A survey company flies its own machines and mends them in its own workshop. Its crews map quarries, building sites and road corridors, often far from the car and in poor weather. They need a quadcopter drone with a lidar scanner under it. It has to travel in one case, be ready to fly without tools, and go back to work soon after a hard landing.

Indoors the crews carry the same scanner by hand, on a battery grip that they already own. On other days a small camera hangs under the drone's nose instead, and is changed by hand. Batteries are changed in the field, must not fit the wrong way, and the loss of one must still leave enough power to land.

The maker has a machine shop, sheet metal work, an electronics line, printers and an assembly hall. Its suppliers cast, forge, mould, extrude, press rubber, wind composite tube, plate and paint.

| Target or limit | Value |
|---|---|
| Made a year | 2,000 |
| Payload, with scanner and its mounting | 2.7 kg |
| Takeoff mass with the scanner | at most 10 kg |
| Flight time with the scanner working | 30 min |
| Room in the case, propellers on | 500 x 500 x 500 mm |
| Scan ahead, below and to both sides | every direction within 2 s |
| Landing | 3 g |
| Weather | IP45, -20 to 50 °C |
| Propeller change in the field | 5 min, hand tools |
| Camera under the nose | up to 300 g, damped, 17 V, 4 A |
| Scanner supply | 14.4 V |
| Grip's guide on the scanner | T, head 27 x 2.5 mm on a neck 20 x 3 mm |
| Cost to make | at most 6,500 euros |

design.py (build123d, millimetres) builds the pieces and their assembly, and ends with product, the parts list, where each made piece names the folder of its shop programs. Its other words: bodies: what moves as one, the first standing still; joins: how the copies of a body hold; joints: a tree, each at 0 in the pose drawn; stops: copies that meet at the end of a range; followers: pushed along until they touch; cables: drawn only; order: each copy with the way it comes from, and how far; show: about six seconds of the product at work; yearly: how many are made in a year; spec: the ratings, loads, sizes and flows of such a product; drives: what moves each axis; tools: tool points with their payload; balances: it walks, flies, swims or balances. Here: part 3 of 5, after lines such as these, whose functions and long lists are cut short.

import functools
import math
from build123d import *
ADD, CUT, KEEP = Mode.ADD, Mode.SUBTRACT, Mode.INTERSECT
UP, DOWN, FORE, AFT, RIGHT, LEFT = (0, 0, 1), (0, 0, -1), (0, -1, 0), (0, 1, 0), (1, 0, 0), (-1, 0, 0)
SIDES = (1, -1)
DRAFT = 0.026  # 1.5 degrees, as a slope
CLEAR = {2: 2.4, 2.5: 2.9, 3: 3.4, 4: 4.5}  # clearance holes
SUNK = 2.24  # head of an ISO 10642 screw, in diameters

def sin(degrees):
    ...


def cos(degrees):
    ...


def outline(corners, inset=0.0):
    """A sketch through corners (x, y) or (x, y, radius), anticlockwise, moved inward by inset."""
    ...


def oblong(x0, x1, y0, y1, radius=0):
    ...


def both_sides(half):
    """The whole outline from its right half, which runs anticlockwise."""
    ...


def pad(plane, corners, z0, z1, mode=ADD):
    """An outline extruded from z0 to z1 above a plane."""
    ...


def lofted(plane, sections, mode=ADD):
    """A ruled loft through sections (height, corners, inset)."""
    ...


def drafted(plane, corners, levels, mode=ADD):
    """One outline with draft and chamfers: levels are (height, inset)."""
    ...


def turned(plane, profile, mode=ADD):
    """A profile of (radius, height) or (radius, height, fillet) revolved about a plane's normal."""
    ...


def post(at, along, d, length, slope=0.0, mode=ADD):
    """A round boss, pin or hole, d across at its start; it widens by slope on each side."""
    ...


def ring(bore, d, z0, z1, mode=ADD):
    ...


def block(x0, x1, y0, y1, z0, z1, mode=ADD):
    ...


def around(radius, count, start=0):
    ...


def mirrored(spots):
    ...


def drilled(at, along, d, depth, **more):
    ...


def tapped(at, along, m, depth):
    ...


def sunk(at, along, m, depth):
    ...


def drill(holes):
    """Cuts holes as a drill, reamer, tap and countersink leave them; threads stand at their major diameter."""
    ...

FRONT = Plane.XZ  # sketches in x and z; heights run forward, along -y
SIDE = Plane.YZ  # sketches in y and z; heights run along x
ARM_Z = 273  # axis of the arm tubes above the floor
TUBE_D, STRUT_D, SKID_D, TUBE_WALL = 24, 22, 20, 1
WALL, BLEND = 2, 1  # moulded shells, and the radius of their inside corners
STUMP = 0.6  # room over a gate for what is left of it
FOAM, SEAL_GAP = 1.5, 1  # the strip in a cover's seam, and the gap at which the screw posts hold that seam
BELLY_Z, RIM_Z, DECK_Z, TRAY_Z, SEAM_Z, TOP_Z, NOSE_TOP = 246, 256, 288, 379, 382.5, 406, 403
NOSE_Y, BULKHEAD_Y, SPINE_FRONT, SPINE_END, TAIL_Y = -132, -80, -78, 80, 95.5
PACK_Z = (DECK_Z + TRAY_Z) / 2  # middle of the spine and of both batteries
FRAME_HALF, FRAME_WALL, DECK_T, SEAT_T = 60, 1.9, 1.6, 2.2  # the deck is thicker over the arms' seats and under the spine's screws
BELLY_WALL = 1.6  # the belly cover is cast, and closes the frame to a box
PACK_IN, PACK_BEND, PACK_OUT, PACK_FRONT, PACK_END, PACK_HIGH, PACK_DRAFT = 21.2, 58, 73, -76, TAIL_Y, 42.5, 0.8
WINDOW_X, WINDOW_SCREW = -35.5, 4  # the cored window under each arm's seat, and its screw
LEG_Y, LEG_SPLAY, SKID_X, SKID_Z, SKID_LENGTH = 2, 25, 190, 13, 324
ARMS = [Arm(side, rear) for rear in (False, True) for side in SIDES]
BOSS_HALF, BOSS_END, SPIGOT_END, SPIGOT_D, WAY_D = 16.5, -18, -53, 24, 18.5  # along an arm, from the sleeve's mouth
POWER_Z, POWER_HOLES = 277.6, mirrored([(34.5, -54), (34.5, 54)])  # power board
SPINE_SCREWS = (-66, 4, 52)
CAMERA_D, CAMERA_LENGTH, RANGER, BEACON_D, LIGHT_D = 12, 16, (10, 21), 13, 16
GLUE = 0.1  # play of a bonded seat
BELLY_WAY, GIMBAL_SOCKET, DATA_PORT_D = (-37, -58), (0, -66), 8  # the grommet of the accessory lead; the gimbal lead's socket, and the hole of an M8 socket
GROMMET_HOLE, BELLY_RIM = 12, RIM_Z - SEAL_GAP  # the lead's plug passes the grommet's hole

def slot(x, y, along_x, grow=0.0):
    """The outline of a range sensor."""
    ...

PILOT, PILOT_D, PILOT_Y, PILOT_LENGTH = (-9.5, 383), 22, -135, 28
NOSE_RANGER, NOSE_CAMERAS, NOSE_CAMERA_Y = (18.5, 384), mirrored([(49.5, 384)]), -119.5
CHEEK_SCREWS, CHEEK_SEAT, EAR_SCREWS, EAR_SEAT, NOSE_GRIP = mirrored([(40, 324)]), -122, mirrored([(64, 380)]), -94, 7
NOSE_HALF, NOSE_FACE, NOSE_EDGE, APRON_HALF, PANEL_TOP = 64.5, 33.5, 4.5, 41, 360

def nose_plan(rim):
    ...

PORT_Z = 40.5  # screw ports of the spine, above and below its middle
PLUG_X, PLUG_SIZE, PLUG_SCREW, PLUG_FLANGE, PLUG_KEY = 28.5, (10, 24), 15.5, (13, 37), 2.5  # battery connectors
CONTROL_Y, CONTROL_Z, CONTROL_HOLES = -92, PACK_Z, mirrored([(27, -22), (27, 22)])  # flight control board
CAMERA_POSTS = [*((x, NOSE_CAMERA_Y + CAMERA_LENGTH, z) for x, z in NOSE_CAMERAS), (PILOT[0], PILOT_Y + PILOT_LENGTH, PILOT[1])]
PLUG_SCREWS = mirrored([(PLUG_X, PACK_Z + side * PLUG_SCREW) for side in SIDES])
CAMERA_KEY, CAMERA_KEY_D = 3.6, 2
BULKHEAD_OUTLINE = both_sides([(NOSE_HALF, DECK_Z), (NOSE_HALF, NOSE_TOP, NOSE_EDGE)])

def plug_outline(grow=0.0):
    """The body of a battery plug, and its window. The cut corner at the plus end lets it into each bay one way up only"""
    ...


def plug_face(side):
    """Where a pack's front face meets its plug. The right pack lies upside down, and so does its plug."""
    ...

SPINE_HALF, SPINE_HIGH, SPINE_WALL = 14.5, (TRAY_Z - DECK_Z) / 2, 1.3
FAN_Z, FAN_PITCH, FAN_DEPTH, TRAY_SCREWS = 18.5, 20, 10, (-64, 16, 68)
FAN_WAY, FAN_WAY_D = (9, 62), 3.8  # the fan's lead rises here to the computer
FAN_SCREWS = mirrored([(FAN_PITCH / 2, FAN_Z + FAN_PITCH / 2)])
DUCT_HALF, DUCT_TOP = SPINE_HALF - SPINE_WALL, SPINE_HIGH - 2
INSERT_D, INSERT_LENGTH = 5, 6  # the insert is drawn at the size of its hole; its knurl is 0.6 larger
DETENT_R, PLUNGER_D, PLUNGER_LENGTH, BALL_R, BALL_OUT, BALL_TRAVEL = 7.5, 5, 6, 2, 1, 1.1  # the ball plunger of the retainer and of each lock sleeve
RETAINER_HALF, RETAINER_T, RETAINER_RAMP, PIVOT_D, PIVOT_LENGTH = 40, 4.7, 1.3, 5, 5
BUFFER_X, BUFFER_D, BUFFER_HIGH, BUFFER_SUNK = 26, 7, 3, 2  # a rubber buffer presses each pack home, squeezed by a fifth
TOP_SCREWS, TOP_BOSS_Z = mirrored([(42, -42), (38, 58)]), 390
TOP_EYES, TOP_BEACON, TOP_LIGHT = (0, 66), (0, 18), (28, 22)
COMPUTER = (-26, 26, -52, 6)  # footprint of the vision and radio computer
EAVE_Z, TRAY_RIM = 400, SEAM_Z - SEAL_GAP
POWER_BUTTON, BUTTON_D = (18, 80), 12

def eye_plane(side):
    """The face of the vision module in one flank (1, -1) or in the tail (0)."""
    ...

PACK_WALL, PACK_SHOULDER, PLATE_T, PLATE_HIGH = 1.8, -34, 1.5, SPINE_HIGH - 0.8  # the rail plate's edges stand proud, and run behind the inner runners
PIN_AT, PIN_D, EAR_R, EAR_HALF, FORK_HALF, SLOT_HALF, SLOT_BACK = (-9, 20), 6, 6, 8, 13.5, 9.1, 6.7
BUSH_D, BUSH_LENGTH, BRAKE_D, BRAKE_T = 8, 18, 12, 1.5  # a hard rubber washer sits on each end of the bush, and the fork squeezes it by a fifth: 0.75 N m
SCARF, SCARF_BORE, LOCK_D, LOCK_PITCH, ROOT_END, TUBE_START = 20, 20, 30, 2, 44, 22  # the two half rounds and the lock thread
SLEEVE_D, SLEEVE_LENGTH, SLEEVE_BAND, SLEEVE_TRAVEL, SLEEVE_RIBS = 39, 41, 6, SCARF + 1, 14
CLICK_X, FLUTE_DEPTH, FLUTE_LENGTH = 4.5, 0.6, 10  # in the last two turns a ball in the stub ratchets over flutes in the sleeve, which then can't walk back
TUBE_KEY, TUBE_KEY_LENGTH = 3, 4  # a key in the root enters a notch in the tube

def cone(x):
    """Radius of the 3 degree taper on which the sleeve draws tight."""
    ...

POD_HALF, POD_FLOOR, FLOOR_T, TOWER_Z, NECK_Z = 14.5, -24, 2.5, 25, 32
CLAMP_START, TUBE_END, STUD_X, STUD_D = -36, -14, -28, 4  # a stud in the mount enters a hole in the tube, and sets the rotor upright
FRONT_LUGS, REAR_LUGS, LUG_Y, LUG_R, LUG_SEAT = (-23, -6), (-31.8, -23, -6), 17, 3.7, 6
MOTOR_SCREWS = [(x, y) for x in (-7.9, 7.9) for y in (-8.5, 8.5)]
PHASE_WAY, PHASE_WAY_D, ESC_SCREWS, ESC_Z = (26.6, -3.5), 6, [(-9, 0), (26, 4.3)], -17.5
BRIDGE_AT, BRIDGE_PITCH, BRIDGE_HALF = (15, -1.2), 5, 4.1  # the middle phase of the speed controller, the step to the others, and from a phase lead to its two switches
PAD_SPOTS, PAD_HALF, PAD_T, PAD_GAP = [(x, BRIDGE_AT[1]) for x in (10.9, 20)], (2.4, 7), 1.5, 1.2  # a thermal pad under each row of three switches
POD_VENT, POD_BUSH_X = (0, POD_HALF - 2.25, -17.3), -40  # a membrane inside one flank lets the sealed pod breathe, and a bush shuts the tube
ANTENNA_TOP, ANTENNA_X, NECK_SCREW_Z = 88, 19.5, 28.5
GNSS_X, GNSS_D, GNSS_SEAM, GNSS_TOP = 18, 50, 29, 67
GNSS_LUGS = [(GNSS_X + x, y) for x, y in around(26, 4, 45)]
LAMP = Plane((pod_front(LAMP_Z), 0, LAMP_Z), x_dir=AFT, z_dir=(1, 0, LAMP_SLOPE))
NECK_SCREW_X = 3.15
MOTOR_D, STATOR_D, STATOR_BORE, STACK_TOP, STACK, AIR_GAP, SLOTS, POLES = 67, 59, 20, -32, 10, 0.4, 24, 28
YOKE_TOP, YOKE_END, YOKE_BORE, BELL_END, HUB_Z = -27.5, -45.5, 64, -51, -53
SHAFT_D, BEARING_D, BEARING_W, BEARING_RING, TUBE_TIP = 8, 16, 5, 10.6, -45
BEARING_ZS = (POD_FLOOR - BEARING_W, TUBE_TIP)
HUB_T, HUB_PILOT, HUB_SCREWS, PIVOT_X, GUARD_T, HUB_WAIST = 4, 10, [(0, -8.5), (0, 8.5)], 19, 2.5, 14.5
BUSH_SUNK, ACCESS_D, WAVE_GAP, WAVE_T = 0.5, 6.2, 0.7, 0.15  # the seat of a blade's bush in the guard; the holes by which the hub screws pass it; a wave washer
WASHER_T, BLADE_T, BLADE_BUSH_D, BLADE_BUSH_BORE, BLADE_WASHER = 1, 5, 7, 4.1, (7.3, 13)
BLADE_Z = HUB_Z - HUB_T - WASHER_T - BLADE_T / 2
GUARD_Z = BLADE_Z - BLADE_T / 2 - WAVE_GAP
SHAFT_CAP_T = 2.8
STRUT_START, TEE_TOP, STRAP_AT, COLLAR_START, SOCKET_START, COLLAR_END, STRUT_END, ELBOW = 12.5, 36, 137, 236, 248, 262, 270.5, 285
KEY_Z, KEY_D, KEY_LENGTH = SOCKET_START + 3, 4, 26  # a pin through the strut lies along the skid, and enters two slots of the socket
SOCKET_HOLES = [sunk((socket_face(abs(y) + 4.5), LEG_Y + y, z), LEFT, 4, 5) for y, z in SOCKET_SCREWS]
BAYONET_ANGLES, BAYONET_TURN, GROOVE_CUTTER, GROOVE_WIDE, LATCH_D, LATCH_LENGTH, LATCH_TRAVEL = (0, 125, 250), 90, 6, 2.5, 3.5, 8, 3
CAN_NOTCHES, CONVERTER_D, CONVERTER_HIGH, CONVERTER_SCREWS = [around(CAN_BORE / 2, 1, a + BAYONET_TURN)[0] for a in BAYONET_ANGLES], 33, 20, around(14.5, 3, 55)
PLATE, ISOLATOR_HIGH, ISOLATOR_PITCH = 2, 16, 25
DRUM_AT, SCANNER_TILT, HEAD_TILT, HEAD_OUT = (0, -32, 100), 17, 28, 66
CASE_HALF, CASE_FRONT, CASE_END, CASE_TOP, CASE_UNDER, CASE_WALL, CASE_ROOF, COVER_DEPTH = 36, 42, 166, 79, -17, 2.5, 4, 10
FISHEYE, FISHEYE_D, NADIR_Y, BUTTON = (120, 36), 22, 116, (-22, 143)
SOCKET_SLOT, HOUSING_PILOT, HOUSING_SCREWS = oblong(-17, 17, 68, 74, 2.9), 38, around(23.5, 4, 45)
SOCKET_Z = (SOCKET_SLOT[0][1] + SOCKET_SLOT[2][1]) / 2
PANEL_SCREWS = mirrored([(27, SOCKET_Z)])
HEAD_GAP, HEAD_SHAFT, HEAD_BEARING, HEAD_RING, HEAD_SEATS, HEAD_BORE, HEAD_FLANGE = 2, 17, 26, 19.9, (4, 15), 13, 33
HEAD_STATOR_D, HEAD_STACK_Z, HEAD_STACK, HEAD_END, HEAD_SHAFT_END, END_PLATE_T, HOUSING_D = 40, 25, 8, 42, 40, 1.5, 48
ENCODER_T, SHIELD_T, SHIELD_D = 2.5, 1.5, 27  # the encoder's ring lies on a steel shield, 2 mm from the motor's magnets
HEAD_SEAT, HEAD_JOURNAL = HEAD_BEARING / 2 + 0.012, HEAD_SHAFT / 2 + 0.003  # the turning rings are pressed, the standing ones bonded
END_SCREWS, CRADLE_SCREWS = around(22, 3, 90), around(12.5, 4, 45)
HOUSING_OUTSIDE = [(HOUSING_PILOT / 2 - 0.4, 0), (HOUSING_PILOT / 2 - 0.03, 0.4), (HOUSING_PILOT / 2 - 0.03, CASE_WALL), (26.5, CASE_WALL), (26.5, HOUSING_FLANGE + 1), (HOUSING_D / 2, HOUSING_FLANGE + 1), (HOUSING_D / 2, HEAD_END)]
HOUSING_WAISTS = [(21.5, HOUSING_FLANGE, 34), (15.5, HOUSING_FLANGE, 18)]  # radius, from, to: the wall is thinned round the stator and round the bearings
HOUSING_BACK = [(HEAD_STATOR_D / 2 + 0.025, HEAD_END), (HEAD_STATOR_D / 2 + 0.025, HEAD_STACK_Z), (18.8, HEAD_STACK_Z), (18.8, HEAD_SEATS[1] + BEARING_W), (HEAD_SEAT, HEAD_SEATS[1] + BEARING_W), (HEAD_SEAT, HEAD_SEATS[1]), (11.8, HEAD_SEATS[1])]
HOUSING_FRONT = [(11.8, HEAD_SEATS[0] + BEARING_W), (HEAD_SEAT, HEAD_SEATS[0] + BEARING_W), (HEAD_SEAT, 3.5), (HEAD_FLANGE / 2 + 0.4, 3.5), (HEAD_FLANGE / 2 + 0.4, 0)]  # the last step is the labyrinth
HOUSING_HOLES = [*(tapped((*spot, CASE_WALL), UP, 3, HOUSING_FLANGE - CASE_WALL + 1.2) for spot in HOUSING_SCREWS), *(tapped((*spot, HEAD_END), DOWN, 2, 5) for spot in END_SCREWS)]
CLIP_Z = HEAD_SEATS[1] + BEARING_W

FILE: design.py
HEAD_SHAFT_OUTSIDE = [(8.2, -4.5), (8.47, -4.2), (8.47, -HEAD_GAP), (HEAD_FLANGE / 2, -HEAD_GAP), (HEAD_FLANGE / 2, 3), (HEAD_RING / 2, 3), (HEAD_RING / 2, HEAD_SEATS[0]), (HEAD_JOURNAL, HEAD_SEATS[0]), (HEAD_JOURNAL, CLIP_Z),
                      (8.1, CLIP_Z), (8.1, CLIP_Z + 1.1), (HEAD_SHAFT / 2 - 0.015, CLIP_Z + 1.1), (HEAD_SHAFT / 2 - 0.015, HEAD_SHAFT_END - 0.4), (HEAD_SHAFT / 2 - 0.4, HEAD_SHAFT_END)]
HEAD_SHAFT_HOLES = [tapped((*spot, -HEAD_GAP), UP, 3, 6) for spot in CRADLE_SCREWS]
SLIP_D, END_WAY = 12.4, (0, -16)


def make_head_housing():
    with BuildPart() as housing:
        turned(Plane.XY, HOUSING_OUTSIDE + HOUSING_BACK + HOUSING_FRONT)
        for r, z0, z1 in HOUSING_WAISTS:
            ring(2 * r, 2 * HOUSING_D, z0, z1, CUT)
        drill(HOUSING_HOLES)
    return housing.part


def make_head_shaft():
    with BuildPart() as shaft:
        turned(Plane.XY, [*HEAD_SHAFT_OUTSIDE, (HEAD_BORE / 2, HEAD_SHAFT_END), (HEAD_BORE / 2, HEAD_SHAFT_OUTSIDE[0][1])])
        drill(HEAD_SHAFT_HOLES)
    return shaft.part


def make_encoder_shield():
    with BuildPart() as shield:
        ring(HEAD_SHAFT + 0.15, SHIELD_D, 0, SHIELD_T)
    return shield.part


def make_head_end_plate():
    with BuildPart() as plate:
        ring(SLIP_D + 0.2, HOUSING_D + 1, 0, END_PLATE_T)
        for spot, d in [*((spot, CLEAR[2]) for spot in END_SCREWS), (END_WAY, PHASE_WAY_D)]:
            post((*spot, 0), UP, d, END_PLATE_T, mode=CUT)
    return plate.part


# The head, along the drum's axis from its middle; y runs to the drive.
DISH_R, TAB_HALF, BAR_OUT, BAR_T, BAR_DRAFT = 52.5, 28.5, HEAD_OUT - HEAD_GAP, 3.3, 0.02
DISH_END, DRUM_FOOT, DRUM_WAIST, DRUM_TOP, LID_TOP, DISH_T, CRADLE_COVER_T = -43, -34, -8, 39, 44, 2.2, 1.5
DRUM_SCREWS, DRUM_WAY, BAR_WAY = around(36, 3, -90), (0, 30), (0, 56)
DISH_SCREWS = [*around(47.5, 4, 45)[2:], *mirrored([(41, 24), (14, 59.5)])]
LID_SCREWS, BAR_CORES = mirrored([(23.5, 58.5)]), mirrored([(23, 57.7)])


def keyhole(inset=0.0):
    """The outline of dish, cover and lid: a disc with a tab toward the drive."""
    r, half, end, blend = DISH_R - inset, TAB_HALF - inset, BAR_OUT - inset, 8 + inset
    centre = Vector(half + blend, math.sqrt((r + blend) ** 2 - (half + blend) ** 2))
    touch, corner = centre * (r / (r + blend)), max(3 - inset, 0.5)
    with BuildSketch() as sketch:
        with BuildLine():
            ThreePointArc((-touch.X, touch.Y), (0, -r), touch)
            RadiusArc(touch, (half, centre.Y), blend)
            FilletPolyline((half, centre.Y), (half, end), (-half, end), (-half, centre.Y), radius=corner)
            RadiusArc((-half, centre.Y), (-touch.X, touch.Y), blend)
        make_face()
    return sketch.sketch.face()


def keyhole_body(levels, mode=ADD):
    return loft([Plane.XY.offset(z) * keyhole(inset) for z, inset in levels], ruled=True, mode=mode)


def bar_face(z):
    """The inner face of the bar that rises beside the drum."""
    return BAR_OUT - BAR_T + BAR_DRAFT * z


def bar_section(z):
    lean = 1.1 + BAR_DRAFT * z
    return both_sides([(18 + lean, bar_face(z), 1), (18 + lean, 52 + lean, 1.5), (TAB_HALF - lean, 52 + lean, 1.5), (TAB_HALF - lean, BAR_OUT, 3)])


def head_cradle_blank():
    with BuildPart() as cradle:
        keyhole_body([(DISH_END, 0), (DRUM_FOOT - 1, 0.25), (DRUM_FOOT, 1)])
        lofted(Plane.XY, [(z, bar_section(z), 0) for z in (DRUM_FOOT - 2, DRUM_TOP)])
        keyhole_body([(DISH_END, 2.2), (DRUM_FOOT - DISH_T, 2.5)], CUT)
        for spot in DISH_SCREWS:
            post((*spot, DISH_END), UP, 6.4, DRUM_FOOT - DISH_END - 1.5, DRAFT)
        post((*BAR_WAY, DRUM_FOOT - DISH_T), UP, 4.8, DISH_T, mode=CUT)
        for spot in BAR_CORES:  # cores out the feet of the bar
            post((*spot, DRUM_FOOT - DISH_T), UP, 4.6, 22, -DRAFT, CUT)
    return cradle.part

CRADLE_HOLES = [*(tapped((*spot, DISH_END), UP, 2.5, 5.5) for spot in DISH_SCREWS), *(tapped((*spot, DRUM_TOP), DOWN, 2.5, 6) for spot in LID_SCREWS),
                *(drilled((*spot, DRUM_FOOT), DOWN, CLEAR[4], 3.5) for spot in DRUM_SCREWS), drilled((*DRUM_WAY, DRUM_FOOT), DOWN, 12, DRUM_FOOT - DISH_END + 1), drilled((0, BAR_OUT, 0), FORE, HEAD_SHAFT, 4.5),
                *(sunk((x, BAR_OUT - 3, z), AFT, 3, 4.5) for x, z in CRADLE_SCREWS)]


def make_head_cradle():
    with BuildPart() as cradle:
        add(head_cradle_blank())
        drill(CRADLE_HOLES)
    return cradle.part


def make_cradle_cover():
    with BuildPart() as cover:
        extrude(keyhole(0.5), CRADLE_COVER_T, dir=UP)
        for spot in DISH_SCREWS:
            post((*spot, 0), UP, CLEAR[2.5], CRADLE_COVER_T, mode=CUT)
    return cover.part


LID_SEAT = LID_TOP - 1.6


def make_head_lid():
    with BuildPart() as lid:
        keyhole_body([(DRUM_TOP, 0), (LID_TOP - 2, 0.1), (LID_TOP, 1.6)])
        post((0, 0, DRUM_TOP), UP, 2 * DISH_R - 5, 3.2, -0.1, CUT)
        post((0, 0, LID_TOP - 0.3), UP, 54, 0.3, 0.5, CUT)
        for spot in LID_SCREWS:
            post((*spot, DRUM_TOP), UP, CLEAR[2.5], LID_TOP - DRUM_TOP, DRAFT, CUT)
            post((*spot, LID_SEAT), UP, 5.2, 2, DRAFT, CUT)
    return lid.part


# ---------------------------------------------------------------- circuit boards, bare

ESC_T, ESC_OUTLINE = 1.2, [(-12, -11, 1), (11, -11), (23, -9.3, 1), (23, 1.2, 1), (29, 1.2, 1), (29, 6, 1), (23, 9.3, 1), (11, 11), (-12, 11, 1)]
POWER_OUTLINE, CONTROL_OUTLINE, BOARD_T = oblong(-40, 40, -60, 60, 3), oblong(-32, 32, -27, 27, 3), 1.6
LAMP_OUTLINE, LAMP_BOARD_T = oblong(-4.2, 4.2, -14.2, 14.2, 1), 1
PACK_VOLTS = 44.8
# Where the leads meet the boards, in each board's own coordinates
ESC_SUPPLY, ESC_PHASES, ESC_LAMP = (11.5, 8.2), [(BRIDGE_AT[0], BRIDGE_AT[1] + k * BRIDGE_PITCH) for k in (1, 0, -1)], (3.6, -8.15)
ESC_BUS, BUS_CAPACITOR = (-3, -8.15), (-7.2, 6.8)
PACK_PADS, PACK_PAD_Y = (4, 11.2), -55  # x of plus and minus
ARM_PLUG, ARM_BUS_PLUG = (22.5, 47), (32, 40)  # an arm's power plug, between its pins, and its CAN plug
MAIN_PLUG, GIMBAL_PLUG, CONTROL_PLUG, ACCESSORY_PLUG = (-17, -24), (0, -24), (17, -24), (34, -15)
CONTROL_SUPPLY, CONTROL_LINK, CONTROL_IMU, CONTROL_PACKS, CONTROL_COMPASS = (-10, -26), (15, 26), (2, -19), (22, -12), (-22, 13)


def board(corners, thickness, holes):
    with BuildPart() as laminate:
        pad(Plane.XY, corners, 0, thickness)
        for d, spots in holes.items():
            for spot in spots:
                post((*spot, 0), UP, d, thickness, mode=CUT)
    return laminate.part


def make_speed_controller_board():
    return board(ESC_OUTLINE, ESC_T, {2.2: ESC_SCREWS})


def make_power_board():
    leads = mirrored([(x, PACK_PAD_Y) for x in PACK_PADS])
    return board(POWER_OUTLINE, BOARD_T, {3.2: POWER_HOLES, 3: leads})


def make_flight_control_board():
    return board(CONTROL_OUTLINE, BOARD_T, {2.7: CONTROL_HOLES})


def make_lamp_board():
    return board(LAMP_OUTLINE, LAMP_BOARD_T, {})


# ---------------------------------------------------------------- bought parts

def make_screw(standard, size):
    """Its origin is where the head bears (the top of a countersunk head); the shank points down."""
    d, length = map(float, size.lstrip("M").split("x"))
    r, tip = d / 2, 0.8 * d if standard == "TAPPING" else 0.12 * d
    head, high = {"ISO4762": ({2: 1.9, 2.5: 2.25, 3: 2.75}.get(d), d), "ISO7380": (0.95 * d, 0.55 * d), "ISO10642": (SUNK * r, 0), "TAPPING": (0.95 * d, 0.83 * d)}[standard]
    crown = {"ISO4762": lambda: [(r, 0), (head, 0), (head, 0.9 * high), (head - 0.1 * d, high)], "ISO10642": lambda: [(r, r - head), (head, 0)],
             "ISO7380": lambda: [(r, 0), (head, 0), (head, 0.15 * high), (0.8 * head, 0.65 * high), (0.45 * head, high)], "TAPPING": lambda: [(r, 0), (head, 0), (head, 0.55 * high), (0.66 * head, high)]}[standard]()
    with BuildPart() as screw:
        turned(Plane.XY, [(0, -length), (0.1 * d if standard == "TAPPING" else r - tip, -length), (r, tip - length), *crown, (0, high)])
        pad(Plane.XY, around((0.46 if standard == "ISO4762" else 0.36) * d, 6), high - 0.42 * d, high, CUT)
    return screw.part


def make_shoulder_screw(shoulder, thread):
    """The shoulder's end is z = 0, and the M4 thread points down."""
    with BuildPart() as screw:
        turned(Plane.XY, [(0, -thread), (1.6, -thread), (2, 0.4 - thread), (2, 0), (PIVOT_D / 2, 0), (PIVOT_D / 2, shoulder), (4.75, shoulder), (4.75, shoulder + 1.8), (4, shoulder + 2.5), (0, shoulder + 2.5)])
        pad(Plane.XY, around(1.45, 6), shoulder + 0.6, shoulder + 2.5, CUT)
    return screw.part


def make_thumb_screw():
    """Its knurled head bears on z = 0, and the M3 thread points down."""
    with BuildPart() as screw:
        turned(Plane.XY, [(0, -6), (1.1, -6), (1.5, -5.6), (1.5, 0), (4.6, 0), (5, 0.4), (5, 4.6), (4.6, 5), (0, 5)])
    return screw.part


def make_ring(bore, d, high, edge=0.0):
    """A washer, bearing ring, insert, tube or band, standing on z = 0."""
    with BuildPart() as part:
        ring(bore, d, 0, high)
        if edge:
            chamfer(part.edges().filter_by(GeomType.CIRCLE), edge)
    return part.part


def make_arm_tube(reach, lean):
    """Along z from the root, x downward. It has a notch for the root's key of either side, and a hole for the mount's stud."""
    with BuildPart() as tube:
        ring(TUBE_D - 2 * TUBE_WALL, TUBE_D, 0, reach + TUBE_END - TUBE_START)
        for side in SIDES:
            pad(Plane.XY.rotated((0, 0, side * (90 - lean))), oblong(0, TUBE_D, -(TUBE_KEY + GLUE) / 2, (TUBE_KEY + GLUE) / 2), 0, TUBE_KEY_LENGTH + 0.5, CUT)
        post((0, 0, reach + STUD_X - TUBE_START), RIGHT, STUD_D + GLUE, TUBE_D, mode=CUT)
    return tube.part


def make_leg_strut():
    with BuildPart() as strut:
        ring(STRUT_D - 2 * TUBE_WALL, STRUT_D, 0, STRUT_END - STRUT_START)
        post((0, -STRUT_D, KEY_Z - STRUT_START), AFT, KEY_D + GLUE / 2, 2 * STRUT_D, mode=CUT)
    return strut.part


def make_pin(d, length):
    with BuildPart() as pin:
        post((0, 0, 0), UP, d, length)
        chamfer(pin.edges().filter_by(GeomType.CIRCLE), d / 10)
    return pin.part


def make_bus_capacitor():
    """It stands on a spacer, over its low neighbours."""
    with BuildPart() as can:
        turned(Plane.XY, [(0, 0), (3, 0), (3, 2.5), (5, 2.5), (5, 15, 0.5), (0, 15)])
    return can.part


def make_wave_washer(bore, d):
    """Three waves about z = 0, drawn a little into the faces that it presses."""
    strip = Plane.XZ * outline(oblong(bore / 2, d / 2, -WAVE_T / 2, WAVE_T / 2))
    rise = (WAVE_GAP + 0.2 - WAVE_T) / 2
    with BuildPart() as washer:
        for start in range(0, 360, 60):
            loft([Rot(0, 0, turn) * Pos(0, 0, rise * cos(3 * turn)) * strip for turn in range(start, start + 61, 10)])
    return washer.part


def make_link_antenna():
    with BuildPart() as antenna:
        pad(Plane.XY, oblong(-6, 6, -3.5, 3.5, 1), 0, 2)
        block(-2, 4, -0.6, 0.6, 2, 52)
    return antenna.part


def make_box(x0, x1, y0, y1, high, radius=2):
    """A module or pad, standing on z = 0."""
    with BuildPart() as part:
        pad(Plane.XY, oblong(x0, x1, y0, y1, radius), 0, high)
    return part.part


def make_insert():
    with BuildPart() as insert:
        ring(4, INSERT_D, -INSERT_LENGTH, 0)
    return insert.part


RING_CORD, RING_AT, CAMERA_RING, PILOT_RING = 1.5, 1.7, 10.5, 20  # O-rings of the front cameras: behind the lens, and their bores


def make_camera(d, length, groove=0):
    """The lens looks along z from z = 0; a tapped hole is in the back."""
    r = d / 2
    with BuildPart() as camera:
        turned(Plane.XY, [(0, 5 - length), (1.25, 5 - length), (1.25, -length), (r, -length), (r, 0), (0.8 * r, 0), (0.7 * r, -1.2), (0.55 * r, -1.2), (0.3 * r, -0.4, r / 2), (0, -0.4)])
        if groove:
            ring(groove, d + 1, -RING_AT - 1, -RING_AT + 1, CUT)
            post((CAMERA_KEY, 0, -length), UP, CAMERA_KEY_D, 1.3, mode=CUT)
    return camera.part


def make_o_ring(bore):
    with BuildPart() as seal:
        Torus((bore + RING_CORD) / 2, RING_CORD / 2)
    return seal.part


def make_seam_seal(corners, inset, width):
    """A foam strip round a cover's rim, at its free height on z = 0."""
    with BuildPart() as strip:
        extrude(outline(corners, inset) - outline(corners, inset + width), FOAM, dir=UP)
    return strip.part


def make_nose_seal():
    """The strip on the bulkhead, which passes outside the two outer screw posts."""
    with BuildSketch() as band:
        for inset, d, mode in ((0, 9, ADD), (WALL, 5.8, CUT)):
            add(outline([(x, z - 2 * inset * (z == DECK_Z), *radius) for x, z, *radius in BULKHEAD_OUTLINE], inset), mode=mode)
            with Locations(*EAR_SCREWS):
                Circle(d / 2, mode=mode)
    with BuildPart() as strip:
        extrude(FRONT.offset(-BULKHEAD_Y) * band.sketch, FOAM, dir=FORE)
    return strip.part


def make_nose_sill():
    """A thick strip on the deck, on which the nose's wall closes."""
    with BuildPart() as strip:
        extrude(Plane.XY.offset(DECK_Z) * (outline(nose_plan(-60), 0.4) - outline(nose_plan(-40), 6.4)), 5, dir=UP)
        block(-2 * NOSE_HALF, 2 * NOSE_HALF, BULKHEAD_Y - FOAM, 0, 0, NOSE_TOP, CUT)
    return strip.part


HARNESS_D, LEAD_D = 6, 4


def make_harness_bush():
    """Along z into the stub's spigot from its end."""
    bore, r = HARNESS_D / 2 - 0.1, WAY_D / 2
    with BuildPart() as bush:
        turned(Plane.XY, [(bore, -1.5), (r + 1.2, -1.5), (r + 1.2, 0), (r + 0.3, 0), (r + 0.15, 5.5), (r - 0.6, 6.5), (bore, 6.5)])
    return bush.part


def make_harness_guide():
    """The harness slides through it when the arm folds; its flange stands on z = 0, inside the tube."""
    r = SCARF_BORE / 2 - 0.15
    with BuildPart() as guide:
        turned(Plane.XY, [(8, -1.4, 0.6), (r, -1.4), (r, 0), (r + 1, 0), (r + 1, 1.6), (8, 1.6, 1)])
    return guide.part


def make_buffer():
    """Its back is z = 0; the crown leads it onto a pack's edge."""
    with BuildPart() as buffer:
        turned(Plane.XY, [(0, 0), (BUFFER_D / 2, 0), (BUFFER_D / 2, BUFFER_SUNK), (BUFFER_D / 2 - 1.6, BUFFER_HIGH, 1), (0, BUFFER_HIGH)])
    return buffer.part


def make_latch_sleeve():
    with BuildPart() as sleeve:
        post((0, 0, 0), DOWN, PLUNGER_D, LATCH_LENGTH)
        post((0, 0, 0), DOWN, LATCH_D + 0.05, LATCH_LENGTH - 1.5, mode=CUT)
    return sleeve.part


def make_latch_pin():
    with BuildPart() as pin:
        turned(Plane.XY, [(0, -3), (LATCH_D / 2, -3), (LATCH_D / 2, LATCH_TRAVEL, 1.4), (0, LATCH_TRAVEL)])
    return pin.part


def make_plunger_sleeve():
    with BuildPart() as sleeve:
        post((0, 0, 0), DOWN, PLUNGER_D, PLUNGER_LENGTH)
        post((0, 0, 0), DOWN, 2 * BALL_R + 0.05, 2 * BALL_R + 0.3, mode=CUT)
    return sleeve.part


def make_plunger_ball():
    with BuildPart() as ball:
        with Locations((0, 0, BALL_OUT - BALL_R)):
            Sphere(BALL_R)
    return ball.part


def make_fisheye():
    r = FISHEYE_D / 2
    with BuildPart() as camera:
        turned(Plane.XY, [(0, -14), (r, -14), (r, 1), (r - 1.5, 1), (r - 6, 4.2, 8), (0, 4.2)])
    return camera.part


def make_range_sensor():
    with BuildPart() as sensor:
        pad(Plane.XY, slot(0, 0, True), -9, 0)
        for side in SIDES:
            post((side * 5.4, 0, -0.8), UP, 7, 0.8, 0.6, CUT)
    return sensor.part


def make_vision_module(base):
    """Two cameras and a range sensor, aligned on one bar along x; the bar is their shoulder behind the cover."""
    with BuildPart() as module:
        pad(Plane.XY, oblong(-base / 2 - 7, base / 2 + 7, -6.5, 6.5, 3), -WALL - 3, -WALL)
        for side in SIDES:
            post((side * base / 2, 0, 0), DOWN, CAMERA_D, CAMERA_LENGTH)
            turned(Plane((side * base / 2, 0, 0)), [(0, -0.4), (1.8, -0.4, 3), (3.3, -1.2), (4.2, -1.2), (4.8, 0), (0, 0)], CUT)
        add(make_range_sensor())
    return module.part


def make_light(d, proud):
    with BuildPart() as light:
        turned(Plane.XY, [(0, -6), (d / 2, -6), (d / 2, proud, min(0.9 * proud + 0.2, d / 2 - 1)), (0, proud)])
    return light.part


def make_grommet():
    bore, r = LEAD_D / 2 - 0.1, GROMMET_HOLE / 2
    with BuildPart() as grommet:
        turned(Plane.XY, [(bore, -1.5), (r + 1, -1.5), (r + 1, 0), (r + 0.1, 0), (r + 0.1, BELLY_WALL), (r + 1, BELLY_WALL), (r + 0.3, BELLY_WALL + 1.5), (bore, BELLY_WALL + 1.5)])
    return grommet.part


def make_plug():
    """A moulded plug with its bend relief, along z from the wall that it enters."""
    with BuildPart() as plug:
        turned(Plane.XY, [(2, -2), (3.45, -2), (3.45, 0.3), (4.5, 0.3), (4.5, 8), (3, 14), (2, 14)])
    return plug.part


DATA_LEAD = (-14, 0, 11)


def make_data_plug():
    """An angled M8 plug in its socket; the lead leaves along -x."""
    r = (DATA_PORT_D - GLUE) / 2
    with BuildPart() as plug:
        turned(Plane.XY, [(0, -CASE_ROOF - 3), (r, -CASE_ROOF - 3), (r, 0), (5, 0), (5, 6), (4.5, 6), (4.5, 15, 1.5), (0, 15)])
        post(DATA_LEAD, RIGHT, 5, -DATA_LEAD[0] - 2, 0.05)
    return plug.part


def make_fan_frame():
    with BuildPart() as frame:
        pad(Plane.XY, oblong(-12.5, 12.5, -12.5, 12.5, 2), 0, FAN_DEPTH)
        post((0, 0, 0), UP, 22.6, FAN_DEPTH, mode=CUT)
        post((0, 0, 0), UP, 14, 1.8)
        for angle in (0, 120, 240):
            pad(Plane.XY.rotated((0, 0, angle)), oblong(6, 12, -0.8, 0.8), 0, 1.8)
        post((0, 0, 1.8), UP, 3, 5)
        for spot in around(FAN_PITCH / math.sqrt(2), 4, 45):
            post((*spot, 0), UP, 2.8, FAN_DEPTH, mode=CUT)
    return frame.part


def make_fan_rotor():
    with BuildPart() as rotor:
        post((0, 0, 2.2), UP, 14, 7.2)
        post((0, 0, 2.2), UP, 3.1, 4.7, mode=CUT)
        for k in range(7):
            pad(Plane((0, 0, 5.8), x_dir=UP, z_dir=(cos(360 * k / 7), sin(360 * k / 7), 0)), [(-3, -2.4), (3, 1.6), (3, 2.4), (-3, -1.6)], 6, 10.6)
    return rotor.part


CELLS_FRONT, CELLS_END, SWELL = -62, 87, 5  # a foam pad leaves the cells room to swell
CELLS_OUT = PACK_OUT - PACK_WALL - SWELL
BLADE_CONTACTS = [oblong(x - 0.5, x + 0.5, -5, 5) for x in (-2, 2)]
GUIDE_PINS = [((0, -8.7), 3.2), ((0, 8.7), 2.2)]  # place and diameter: the thick one, at the plus end, keys plug and socket


def make_battery_plug():
    """Its blades point along z from the battery's front face; the two longer pins centre the socket first."""
    (wide, high), back = (size / 2 for size in PLUG_FLANGE), BULKHEAD_Y - PACK_FRONT
    with BuildPart() as plug:
        pad(Plane.XY, plug_outline(), back, 0)
        pad(Plane.XY, oblong(-wide, wide, -high, high, 2), back - 4.5, back)
        for contact in BLADE_CONTACTS:
            drafted(Plane.XY, contact, [(0, 0), (6, 0), (7, 0.35)])
        for spot, d in GUIDE_PINS:
            turned(Plane((*spot, 0)), [(0, 0), (d / 2, 0), (d / 2, 8), (d / 2 - 0.7, 11), (0, 11)])
        for side in SIDES:
            post((0, side * PLUG_SCREW, back), DOWN, 2.5, 4.5, mode=CUT)
    return plug.part


def make_battery_socket():
    w, h = (size / 2 for size in PLUG_SIZE)
    with BuildPart() as socket:
        block(PACK_IN - PLUG_X, w, -h, h, 0.1, 12.6)
        for contact in BLADE_CONTACTS:
            drafted(Plane.XY, contact, [(0, -0.9), (1.3, -0.25), (7.5, -0.25)], CUT)
        for spot, d in GUIDE_PINS:
            turned(Plane((*spot, 0)), [(0, 0), (d / 2 + 1.1, 0), (d / 2 + 0.15, 1.5), (d / 2 + 0.15, 11.5), (0, 11.5)], CUT)
    return socket.part


def make_cell_stack():
    rows = (PACK_IN, CELLS_FRONT, CELLS_END, 39), (PACK_BEND - SWELL, CELLS_FRONT, CELLS_END, 39), (CELLS_OUT, PACK_SHOULDER, 70, 32.5)
    with BuildPart() as cells:
        lofted(SIDE, [(x, oblong(y0, y1, -high, high, 3), 0) for x, y0, y1, high in rows])
    return cells.part


def make_power_converter():
    with BuildPart() as converter:
        post((0, 0, 0), UP, CONVERTER_D, CONVERTER_HIGH)
        for spot in CONVERTER_SCREWS:
            post((*spot, 0), UP, 2, 5, mode=CUT)
    return converter.part


def make_stator():
    with BuildPart() as stack:
        with BuildSketch(Plane.XY.offset(STACK_TOP - STACK)):
            Circle(STATOR_D / 2)
            Circle(STATOR_D / 2 - 1.3, mode=CUT)
            with PolarLocations(STATOR_D / 2, SLOTS, 180 / SLOTS):
                Rectangle(4, 1.6, mode=CUT)
            Circle(18)
            with PolarLocations(23, SLOTS):
                Rectangle(11.4, 2.4)
            Circle(STATOR_BORE / 2, mode=CUT)
        extrude(amount=STACK)
        turned(Plane.XY, [(0, STACK_TOP - 0.4), (STATOR_BORE / 2, STACK_TOP - 0.4), (STATOR_BORE / 2 + 0.4, STACK_TOP), (0, STACK_TOP)], CUT)
    return stack.part


def make_windings():
    with BuildPart() as coils:
        for k in range(SLOTS):
            tooth = Plane((0, 0, STACK_TOP - STACK / 2), x_dir=UP, z_dir=(cos(360 * k / SLOTS), sin(360 * k / SLOTS), 0))
            lofted(tooth, [(r, oblong(-STACK / 2 - 3, STACK / 2 + 3, -half, half, 1.8), 0) for r, half in ((18.2, 2.25), (27.8, 3.4))])
            pad(tooth, oblong(-STACK / 2, STACK / 2, -1.2, 1.2), 18, 28, CUT)
        ring(35, 38, STACK_TOP + 1, STACK_TOP + 2.5)
    return coils.part


def make_magnet_ring():
    inner = STATOR_D / 2 + AIR_GAP
    with BuildPart() as rotor:
        turned(Plane.XY, [(YOKE_BORE / 2 + 0.3, YOKE_END), (MOTOR_D / 2, YOKE_END), (MOTOR_D / 2, YOKE_TOP), (YOKE_BORE / 2, YOKE_TOP), (YOKE_BORE / 2, YOKE_END + 0.3)])
        for z in (YOKE_END + 0.8, YOKE_END + 2.2):
            ring(MOTOR_D - 0.6, MOTOR_D + 1, z, z + 0.6, CUT)
        with BuildSketch(Plane.XY.offset(STACK_TOP - STACK)):
            with PolarLocations(inner, POLES):
                Rectangle(YOKE_BORE / 2 - inner + 0.3, 5.4, align=(Align.MIN, Align.CENTER))
        extrude(amount=STACK)
    return rotor.part


def make_head_stator():
    with BuildPart() as stator:
        add(make_ring(25.5, HEAD_STATOR_D, HEAD_STACK, 0.3))
        ring(28, HEAD_STATOR_D - 3, -3.6, HEAD_STACK + 3.6)
    return stator.part


def make_circlip():
    with BuildPart() as clip:
        ring(16.2, 20, 0, 1)
        block(7.5, 12, -4, 4, 0, 1)
        post((0, 0, 0), UP, 16.2, 1, mode=CUT)
        block(6, 13, -0.8, 0.8, 0, 1, CUT)
    return clip.part


def make_slip_ring():
    with BuildPart() as capsule:
        turned(Plane.XY, [(0, -18), (SLIP_D / 2, -18), (SLIP_D / 2, 0), (10, 0), (10, 2), (0, 2)])
    return capsule.part


LIDAR_D, LIDAR_WINDOW_D, LIDAR_HIGH, LIDAR_FINS = 103, 100, 76, range(-32, 33, 8)


def make_lidar_base():
    with BuildPart() as base:
        turned(Plane.XY, [(0, DRUM_FOOT), (LIDAR_D / 2, DRUM_FOOT), (LIDAR_D / 2, DRUM_WAIST - 1), (LIDAR_D / 2 - 1, DRUM_WAIST), (4, DRUM_WAIST), (4, DRUM_TOP - 10), (0, DRUM_TOP - 10)])
        for side in (0, 180):
            for angle in LIDAR_FINS:
                pad(Plane.XY.rotated((0, 0, side + angle + (-12 if side == 0 else 12))), oblong(LIDAR_D / 2 - 3, LIDAR_D, -2.4, 2.4), DRUM_FOOT + 3, DRUM_FOOT + 17, CUT)
        for spot in DRUM_SCREWS:
            post((*spot, DRUM_FOOT), UP, 4, 7, mode=CUT)
    return base.part


def make_lidar_window():
    with BuildPart() as window:
        r, top = LIDAR_WINDOW_D / 2, DRUM_FOOT + LIDAR_HIGH
        turned(Plane.XY, [(0, DRUM_WAIST), (r, DRUM_WAIST), (r, DRUM_TOP - 0.5), (r - 3, top), (0, top)])  # its crown lies in the lid
        post((0, 0, DRUM_WAIST), UP, LIDAR_WINDOW_D - 5, DRUM_TOP - DRUM_WAIST - 1, mode=CUT)
    return window.part


def make_lidar_optics():
    with BuildPart() as optics:
        post((0, 0, DRUM_WAIST + 0.5), UP, LIDAR_WINDOW_D - 12, 8)
        block(-32, 32, -28, 28, DRUM_WAIST + 8, DRUM_TOP - 7)
        for side in SIDES:
            post((side * 16, -28, 16), FORE, 24, 5)
        post((0, 0, DRUM_WAIST), UP, 8.1, DRUM_TOP - DRUM_WAIST - 9.5, mode=CUT)
    return optics.part


def make_isolator():
    """Two bars and the loops of wire rope between them, standing on z = 0."""
    with BuildPart() as isolator:
        for z in (0, ISOLATOR_HIGH - 4):
            block(-3.5, 3.5, -16, 16, z, z + 4)
        for y in range(-8, 9, 4):
            with Locations(Location((0, y, ISOLATOR_HIGH / 2), (90, 0, 0))):
                Torus(ISOLATOR_HIGH / 2 - 1.1, 0.5)
        for side in SIDES:
            post((0, side * ISOLATOR_PITCH / 2, 0), UP, 3, ISOLATOR_HIGH, mode=CUT)
    return isolator.part


PLUG_STAND, PLUG_END, PANEL_BACK = 2.5, 8, CASE_FRONT + CASE_WALL + 4


def make_socket_panel():
    with BuildPart() as panel:
        drafted(FRONT, SOCKET_SLOT, [(-PANEL_BACK, GLUE / 2), (-CASE_FRONT, GLUE / 2)])
        pad(FRONT, oblong(-30.5, 30.5, SOCKET_Z - 3.1, SOCKET_Z + 3.1, 1), -PANEL_BACK, -CASE_FRONT - CASE_WALL)
        for x, z in PANEL_SCREWS:
            post((x, PANEL_BACK, z), FORE, 2.5, 4, mode=CUT)
        pad(FRONT, oblong(-8, 1, SOCKET_Z - 2.6, SOCKET_Z + 2.6, 1), -CASE_FRONT, 2 * PLUG_STAND - CASE_FRONT)  # the angled plug lies flat, clear of the turning head
        post((1, CASE_FRONT - PLUG_STAND, SOCKET_Z), RIGHT, 4.8, PLUG_END - 1, -0.04)
    return panel.part


def make_computer():
    """Its sole reaches through the tray to the spine."""
    with BuildPart() as module:
        pad(Plane.XY, oblong(*COMPUTER, 3), TRAY_Z + 1.7, TRAY_Z + 15)
        pad(Plane.XY, oblong(-SPINE_HALF + 2, SPINE_HALF - 2, COMPUTER[2] + 1, COMPUTER[3] - 1, 2), TRAY_Z, TRAY_Z + 1.7)
    return module.part


# ---------------------------------------------------------------- where each copy stands, and the order of assembly

PLACES, BODIES, JOINS, ORDER, JOINTS, STOPS, DRIVES, FOLLOWERS = {}, {"frame": []}, [], [], [], [], [], []
HERE = Location()
BUTTON_M25, BUTTON_M3, BUTTON_M3_LONG, MOUNT_SCREW, BUTTON_M4 = "Button screw M2.5x6", "Button screw M3x6", "Button screw M3x8", "Button screw M3x14", "Button screw M4x8"
CAP_M2, CAP_M25, CAP_M25_LONG, CAP_M3 = "Cap screw M2x5", "Cap screw M2.5x8", "Cap screw M2.5x12", "Cap screw M3x12"
SUNK_M3, SUNK_M4, TAPPING_SMALL, TAPPING = "Countersunk screw M3x8", "Countersunk screw M4x10", "Tapping screw 2.2x6.5", "Tapping screw 2.9x9.5"


def on(at, along=UP, across=None):
    """A place at a point, with its z along a way."""
    return Plane(at, x_dir=across, z_dir=along).location


def point(place, spot=(0, 0, 0)):
    return [round(v, 3) for v in (place * Pos(*spot)).position]


def way(place, along=UP):
    return [round(v, 5) for v in (place * Pos(*along)).position - place.position]


def stand(piece, place, body="frame"):
    PLACES.setdefault(piece, []).append(place)
    BODIES.setdefault(body, []).append(name := f"{piece}-{len(PLACES[piece])}")
    return name


def fit(steps, piece, place, comes=None, travel=30, body="frame", **joins):
    """Stands a copy at place. It comes from the way comes, or by a list of moves, in its own coordinates; the first of a group comes from nowhere."""
    name = stand(piece, place, body)
    moves = {"path": [way(place, move) for move in comes]} if isinstance(comes, list) else {"from": way(place, comes), "travel": travel} if comes else {}
    steps.append({"put": [name], **moves})
    JOINS.extend([name, other, kind] for kind, others in joins.items() for other in ([others] if isinstance(others, str) else others))
    return name


def screws(steps, piece, place, seats, along=UP, body="frame"):
    """Screws whose heads bear at seats and look along one way, both in the coordinates of place."""
    names = [stand(piece, place * on(seat, along), body) for seat in seats]
    steps.append({"put": names, "from": way(place, along), "travel": 20})
    return names


def bring(steps, name, group, comes, travel=60, **more):
    """Builds a group aside, and brings it from one way, or along several moves."""
    steps.append({"group": name, "steps": group})
    steps.append({"put": [f"@{name}"], **({"path": comes} if isinstance(comes[0], list) else {"from": list(comes), "travel": travel}), **more})


def bearing(steps, piece, place, comes, fixed, turning, seat=None, shaft=None):
    """Presses a bearing into a seat or onto a shaft. Gives its outer ring."""
    outer, inner = stand(f"{piece} outer ring", place, fixed), stand(f"{piece} inner ring", place, turning)
    steps.append({"put": [outer, inner], "from": way(place, comes), "travel": 40})
    JOINS.append([outer, seat, "press"] if seat else [inner, shaft, "press"])
    return outer


def hinge(name, parent, body, place, spot=(0, 0, 0), along=UP, **more):
    JOINTS.append({"name": name, "type": "hinge", "on": parent, "moves": body, "at": point(place, spot), "axis": way(place, along), **more})


def detent(steps, name, place, seat):
    """Bonds a ball plunger into its seat, looking along the z of place. Gives the ball."""
    sleeve, ball = stand("Plunger sleeve", place), stand("Plunger ball", place, name)
    steps.append({"put": [sleeve, ball], "from": way(place), "travel": 10})
    JOINS.append([sleeve, seat, "glue"])
    JOINTS.append({"name": name, "type": "slide", "on": "frame", "moves": name, "at": point(place), "axis": way(place, DOWN), "range": [0, BALL_TRAVEL]})
    return ball


# The fuselage
frame = fit(ORDER, "Centre frame", HERE)
for arm in ARMS:
    arm.stub = fit(ORDER, "Arm stub", arm.root.location, RIGHT, 50, glue=frame)
    arm.ball = detent(ORDER, f"{arm.name} lock ball", arm.root.location * on((CLICK_X, BALL_OUT - FLUTE_DEPTH - cone(CLICK_X), 0), FORE), arm.stub)
    fit(ORDER, "Stub cover", arm.level.location * Pos(WINDOW_X, 0, ARM_Z - DECK_Z) * Rot(0, 0, 180 * arm.rear), DOWN, 10)
    screws(ORDER, BUTTON_M3, HERE, [arm.stub_screw], DOWN)
LEG_PLACES = [HERE, Pos(0, 2 * LEG_Y, 0) * Rot(0, 0, 180)]
sockets = []
for place in LEG_PLACES:
    sockets.append(fit(ORDER, "Leg socket", place, RIGHT))
    screws(ORDER, SUNK_M4, place, [hole["at"] for hole in SOCKET_HOLES], RIGHT)
MIDDLE = Pos(0, 0, PACK_Z)
spine = fit(ORDER, "Spine", MIDDLE, UP)
screws(ORDER, BUTTON_M4, HERE, [(0, y, DECK_Z - SEAT_T) for y in SPINE_SCREWS], DOWN)
fit(ORDER, "Power board", Pos(0, 0, POWER_Z) * Rot(0, 180, 0), UP, 50)
screws(ORDER, BUTTON_M3, HERE, [(*spot, POWER_Z - BOARD_T) for spot in POWER_HOLES], DOWN)

steps = []
bulkhead = fit(steps, "Bulkhead", HERE)
for piece, spot in [*(("Front camera", (x, NOSE_CAMERA_Y, z)) for x, z in NOSE_CAMERAS), ("Pilot camera", (PILOT[0], PILOT_Y, PILOT[1]))]:
    camera = fit(steps, piece, on(spot, FORE, RIGHT), UP)
    fit(steps, f"{piece} O-ring", on(spot, FORE) * Pos(0, 0, -RING_AT), UP, 5, snap=camera)  # stretched into its groove
screws(steps, BUTTON_M25, HERE, [(x, y + WALL, z) for x, y, z in CAMERA_POSTS], AFT)
for side in SIDES:
    fit(steps, "Battery plug", plug_face(side).location, DOWN)
screws(steps, BUTTON_M25, HERE, [(x, SPINE_FRONT, z) for x, z in PLUG_SCREWS], AFT)
fit(steps, "Nose seal", HERE, FORE, 45, glue=bulkhead)
bring(ORDER, "bulkhead", steps, UP, 120)
JOINS.append([bulkhead, frame, "glue"])  # its foot is bedded in sealant
screws(ORDER, BUTTON_M3_LONG, HERE, [(0, BULKHEAD_Y, PACK_Z + side * PORT_Z) for side in SIDES], FORE)
fit(ORDER, "Flight control board", on((0, CONTROL_Y, CONTROL_Z), FORE, RIGHT), UP, 60)
screws(ORDER, BUTTON_M25, HERE, [(x, CONTROL_Y - BOARD_T, CONTROL_Z + z) for x, z in CONTROL_HOLES], FORE)
IMU_Y, IMU_PAD, IMU_HIGH = -113, 4, 14
cushion = fit(ORDER, "Inertial module cushion", Pos(0, IMU_Y, DECK_Z), FORE, glue=frame)
fit(ORDER, "Inertial module", Pos(0, IMU_Y, DECK_Z + IMU_PAD), FORE, glue=cushion)
fit(ORDER, "Nose sill", HERE, UP, 5, glue=frame)
steps = []
nose = fit(steps, "Nose shell", HERE)
fit(steps, "Range sensor", on((NOSE_RANGER[0], NOSE_Y - 2.5, NOSE_RANGER[1]), FORE, UP), DOWN, 18, glue=nose)
bring(ORDER, "nose", steps, FORE)
screws(ORDER, CAP_M25_LONG, HERE, [*((x, CHEEK_SEAT, z) for x, z in CHEEK_SCREWS), *((x, EAR_SEAT, z) for x, z in EAR_SCREWS)], FORE)

FAN = on((0, SPINE_END + FAN_DEPTH, PACK_Z + FAN_Z), FORE, RIGHT)

fan = [stand("Fan frame", FAN), stand("Fan rotor", FAN, "fan rotor")]
ORDER.append({"put": fan, "from": list(AFT), "travel": 30})
hinge("fan", "frame", "fan rotor", FAN)
DRIVES.append({"joint": "fan", "by": fan, "rated": 0.0003, "peak": 0.0006, "speed": 60000})
screws(ORDER, "Button screw M2.5x16", MIDDLE, [(x, SPINE_END + FAN_DEPTH, z) for x, z in FAN_SCREWS], AFT)
steps, TAIL = [], on((0, TAIL_Y, PACK_Z), AFT, RIGHT)
tail = fit(steps, "Tail cover", MIDDLE)
fit(steps, "Threaded insert", TAIL, UP, press=tail)  # set hot, so that the plastic flows into its knurl
plunger = detent(steps, "detent ball", TAIL * Pos(0, DETENT_R, 0), tail)
bring(ORDER, "tail", steps, AFT)
screws(ORDER, BUTTON_M3_LONG, MIDDLE, [(0, SPINE_END + WALL, side * PORT_Z) for side in SIDES], AFT)

tray = fit(ORDER, "Top tray", HERE, UP, glue=spine)  # bedded in sealant
screws(ORDER, BUTTON_M3, HERE, [(0, y, TRAY_Z + 1.6) for y in TRAY_SCREWS])
fit(ORDER, "Fan lead sleeve", Pos(*FAN_WAY, PACK_Z + DUCT_TOP), UP, 10, press=[spine, tray])
fit(ORDER, "Top seal", Pos(0, 0, TRAY_RIM), UP, glue=tray)
fit(ORDER, "Loom grommet", HERE, AFT, 8, press=bulkhead)
fit(ORDER, "Vision and radio computer", HERE, UP, glue=spine)  # this and the receiver stand on thermal tape, and peel off
RECEIVER = (0, 42, TRAY_Z + 1.6)
fit(ORDER, "Satellite receiver", Pos(*RECEIVER), UP, glue=tray)
COMPASSES, HUB_SIZE, TOP_HUB, BELLY_HUB = mirrored([(31, 80)]), (-12, 12, -15, 15, 4), (-28, 20), (0, 112)
for spot in COMPASSES:
    fit(ORDER, "Compass", Pos(*spot, TRAY_Z + 1.6), UP, glue=tray)
steps = []
top = fit(steps, "Top cover", HERE)
for side in (*SIDES, 0):  # sensors and lights are set in sealant
    fit(steps, "Long vision module" if side else "Short vision module", eye_plane(side).location, [(0, 0, -2.5), (0, -30, 0)], glue=top)
fit(steps, "Short vision module", Pos(*TOP_EYES, TOP_Z), DOWN, glue=top)
for piece, spot in (("Beacon", TOP_BEACON), ("Fill light", TOP_LIGHT), ("Power button", POWER_BUTTON)):
    fit(steps, piece, Pos(*spot, TOP_Z), UP, 20, glue=top)
fit(steps, "Sensor hub", on((*TOP_HUB, TOP_Z - WALL), DOWN, RIGHT), UP, glue=top)
bring(ORDER, "top cover", steps, UP)  # the hub's one ribbon is plugged into the computer while the cover is lifted
SEAL_WASHER_T = 1  # squeezed by a fifth under each head
for spot in TOP_SCREWS:
    fit(ORDER, "Sealing washer", Pos(*spot, TOP_BOSS_Z + WALL), UP, 20)
screws(ORDER, TAPPING, HERE, [(*spot, TOP_BOSS_Z + WALL + 0.8 * SEAL_WASHER_T) for spot in TOP_SCREWS])

# The arms
BLADE_TURNS = {"front left": 20, "front right": 30, "rear left": -45, "rear right": 15}
BLADE_SWING, BLADES_SHUT = (106, 124), 88  # a blade's swing forward and back; where both lie side by side
STOW_FRONT, STOW_REAR = 200, 100  # where the shut blades point against their arm while it folds; for the case they are then turned to 190
UNLOCKED = 360 * SLEEVE_TRAVEL / LOCK_PITCH


def stowed(arm):
    """The settings that make an arm ready to fold."""
    turn = arm.side * (STOW_REAR if arm.rear else STOW_FRONT) - 90 - BLADE_TURNS[arm.name]
    return {f"{arm.name} blade 1 fold": BLADES_SHUT, f"{arm.name} blade 2 fold": -BLADES_SHUT, f"{arm.name} rotor": -turn if arm.clockwise else turn, f"{arm.name} lock": UNLOCKED}


for arm in ARMS:
    root, pod, body, rotor, sleeve = arm.root.location, arm.pod.location, f"{arm.name} arm", f"{arm.name} rotor", f"{arm.name} sleeve"
    spun, steps, motor, bell = pod * Rot(0, 0, BLADE_TURNS[arm.name]), [], [], []
    arm.fitting = fit(steps, "Arm root", root, body=body)
    bush = fit(steps, "Hinge bush", root * Pos(*PIN_AT, -BUSH_LENGTH / 2), UP, 25, body, press=arm.fitting)
    brakes = [fit(steps, "Hinge friction washer", root * on((*PIN_AT, side * EAR_HALF), (0, 0, side)), UP, 10, body, press=bush) for side in SIDES]
    arm.sleeve = fit(steps, "Lock sleeve", root * on((0, 0, 0), RIGHT, FORE), UP, 50, sleeve)
    fit(steps, "Harness guide", root * on((TUBE_START, 0, 0), RIGHT), UP, 30, body, glue=arm.fitting)
    tube = arm.tube = fit(steps, "Rear arm tube" if arm.rear else "Front arm tube", arm.level.location * on((TUBE_START, 0, 0), RIGHT, DOWN), UP, 40, body, glue=arm.fitting)

    fit(steps, "Tube bush", pod * on((POD_BUSH_X, 0, 0), RIGHT), UP, 35, body, press=tube)
    base = fit(motor, "Motor base", pod, body=body)
    bearing(motor, "Motor bearing", pod * Pos(0, 0, BEARING_ZS[0]), UP, body, rotor, seat=base)
    fit(motor, "Bearing spacer", pod * Pos(0, 0, TUBE_TIP + BEARING_W), DOWN, 20, rotor)
    bearing(motor, "Motor bearing", pod * Pos(0, 0, BEARING_ZS[1]), DOWN, body, rotor, seat=base)
    stator = stand("Motor stator", pod, body)
    motor.append({"put": [stator, stand("Motor windings", pod, body)], "from": list(DOWN), "travel": 30})
    JOINS.append([stator, base, "glue"])
    cup = fit(bell, "Motor bell", spun, body=rotor)
    fit(bell, "Motor shaft", spun, DOWN, 40, rotor, press=cup)
    magnets = fit(bell, "Motor magnet ring", spun, UP, 30, rotor, glue=cup)
    bring(motor, f"{arm.name} bell", bell, DOWN, 40)
    fit(motor, "Shaft cap", spun * Pos(0, 0, POD_FLOOR), UP, 10, rotor)
    screws(motor, SUNK_M4, spun, [(0, 0, POD_FLOOR + SHAFT_CAP_T)], body=rotor)
    mount = fit(motor, "Rear motor mount" if arm.rear else "Motor mount", pod, UP, 30, body, glue=tube)
    screws(motor, SUNK_M3, pod, [(*spot, POD_FLOOR + FLOOR_T) for spot in MOTOR_SCREWS], body=body)
    fit(motor, "Phase sleeve", pod * Pos(*PHASE_WAY, POD_FLOOR - 2.5), UP, 30, body, press=mount)  # filled with sealant round the three leads
    fit(motor, "Pod vent membrane", pod * on(POD_VENT, (0, -1, 0.035)), UP, 3, body, glue=mount)
    for spot in PAD_SPOTS:
        fit(motor, "Thermal pad", pod * Pos(*spot, ESC_Z - PAD_GAP), UP, 30, body, glue=mount)
    controller = fit(motor, "Speed controller board", pod * Pos(0, 0, ESC_Z), UP, 30, body)
    fit(motor, "Bus capacitor", pod * Pos(*BUS_CAPACITOR, ESC_Z + ESC_T), UP, 30, body, solder=controller)  # soldered before the board is varnished
    screws(motor, CAP_M2, pod, [(*spot, ESC_Z + ESC_T) for spot in ESC_SCREWS], body=body)
    bring(steps, f"{arm.name} motor", motor, DOWN, 40)

    tower = []
    cap = fit(tower, "Rear pod cap" if arm.rear else "Pod cap", pod, body=body)
    for piece in ("Lamp board", "Rear lamp lens" if arm.rear else "Front lamp lens"):
        fit(tower, piece, pod * LAMP.location, UP, 10, body, glue=cap)
    if arm.rear:
        head = []
        dish = fit(head, "Satellite antenna dish", pod, body=body)
        fit(head, "Satellite antenna", pod * Pos(GNSS_X, 0, NECK_Z + STUMP), UP, 10, body, glue=dish)
        fit(head, "Satellite antenna cap", pod, UP, 45, body)
        screws(head, TAPPING_SMALL, pod, [(*spot, GNSS_SEAM - WALL) for spot in GNSS_LUGS], DOWN, body)
        bring(tower, f"{arm.name} antenna", head, UP, 15)
        JOINS.append([dish, cap, "glue"])
    else:
        fit(tower, "Link antenna", pod * Pos(ANTENNA_X, 0, NECK_Z), UP, 10, body, glue=cap)
        fit(tower, "Antenna cover", pod, UP, 70, body)
        screws(tower, TAPPING_SMALL, pod, [(NECK_SCREW_X, 0, NECK_SCREW_Z)], LEFT, body)
    bring(steps, f"{arm.name} cap", tower, UP, 40)
    JOINS.extend([cap, other, "glue"] for other in (mount, tube))  # a bead of silicone sealant runs round the seam and over the tube; it peels for repair
    screws(steps, CAP_M25_LONG, pod, [(x, side * LUG_Y, LUG_SEAT) for x in (REAR_LUGS if arm.rear else FRONT_LUGS) for side in SIDES], body=body)

    propeller = []  # stacked on its guard, screwed shut and balanced; it goes on and comes off as one
    guard = fit(propeller, "Hub guard", spun * Pos(0, 0, GUARD_Z - GUARD_T), body=rotor)
    forward, back = BLADE_SWING
    pivots = [spun * Rot(0, 0, turn) * Pos(PIVOT_X, 0, 0) for turn in (0, 180)]
    for k, pivot in enumerate(pivots, 1):
        fit(propeller, "Blade bush", pivot * Pos(0, 0, GUARD_Z - BUSH_SUNK), UP, 15, rotor, glue=guard)
        spring = fit(propeller, "Blade wave washer", pivot * Pos(0, 0, GUARD_Z + WAVE_GAP / 2), UP, 15, rotor)
        vane = fit(propeller, "Blade CW" if arm.clockwise else "Blade CCW", pivot * Pos(0, 0, BLADE_Z), UP, 20, f"{arm.name} blade {k}")
        fit(propeller, "Blade washer", pivot * Pos(0, 0, HUB_Z - HUB_T - WASHER_T), UP, 15, rotor)
        hinge(f"{arm.name} blade {k} fold", rotor, f"{arm.name} blade {k}", pivot, (0, 0, BLADE_Z), range=[-back, forward] if arm.clockwise else [-forward, back], holds_by=[spring, vane])
    fit(propeller, "Hub plate", spun * Pos(0, 0, HUB_Z - HUB_T), UP, 20, rotor)
    screws(propeller, "Button screw M4x14", spun, [(side * PIVOT_X, 0, GUARD_Z - GUARD_T) for side in SIDES], DOWN, rotor)
    bring(steps, f"{arm.name} propeller", propeller, DOWN, 25)
    screws(steps, BUTTON_M3_LONG, spun, [(*spot, HUB_Z - HUB_T) for spot in HUB_SCREWS], DOWN, rotor)
    screws(steps, BUTTON_M3, spun, [(0, 0, GUARD_Z - GUARD_T)], DOWN, rotor)

    bring(ORDER, body, steps, way(root, RIGHT), 40)  # its harness goes ahead through the stub, and is plugged in from the open belly
    upright = 1 if arm.root.z_dir.Z > 0 else -1
    pin = root * on((*PIN_AT, -upright * FORK_HALF), (0, 0, upright))
    fit(ORDER, "Hinge pin", pin, DOWN, 30)
    screws(ORDER, BUTTON_M4, pin, [(0, 0, 2 * FORK_HALF)])
    fit(ORDER, "Harness bush", root * on((SPIGOT_END, 0, 0), RIGHT), DOWN, 8, press=arm.stub)

    other = next(other for other in ARMS if other.side == arm.side and other is not arm)
    first = {**stowed(arm), **stowed(other), **({f"{other.name} fold": other.fold} if other.rear else {})}
    hinge(f"{arm.name} fold", "frame", body, root, (*PIN_AT, 0), range=[0, arm.fold], after=first, holds_by=[brakes[0], arm.stub])
    STOPS.append({"joint": f"{arm.name} fold", "at": 0, "between": [arm.fitting, arm.stub]})
    JOINTS.append({"name": f"{arm.name} lock", "type": "screw", "on": body, "moves": sleeve, "at": point(root), "axis": way(root, RIGHT), "pitch": LOCK_PITCH, "range": [0, UNLOCKED],
                   "holds_by": [arm.ball, arm.sleeve], "comes_out": True})  # it leaves its thread, but stays captive on the tube
    FOLLOWERS.append({"joint": f"{arm.name} lock ball", "between": [arm.ball, arm.sleeve], "toward": -1})
    STOPS.append({"joint": f"{arm.name} lock", "at": 0, "between": [arm.sleeve, arm.stub]})
    hinge(rotor, body, rotor, pod, (0, 0, STACK_TOP), DOWN if arm.clockwise else UP)
    DRIVES.append({"joint": rotor, "by": [stator, magnets], "rated": 0.8, "peak": 1.6, "speed": 30000})
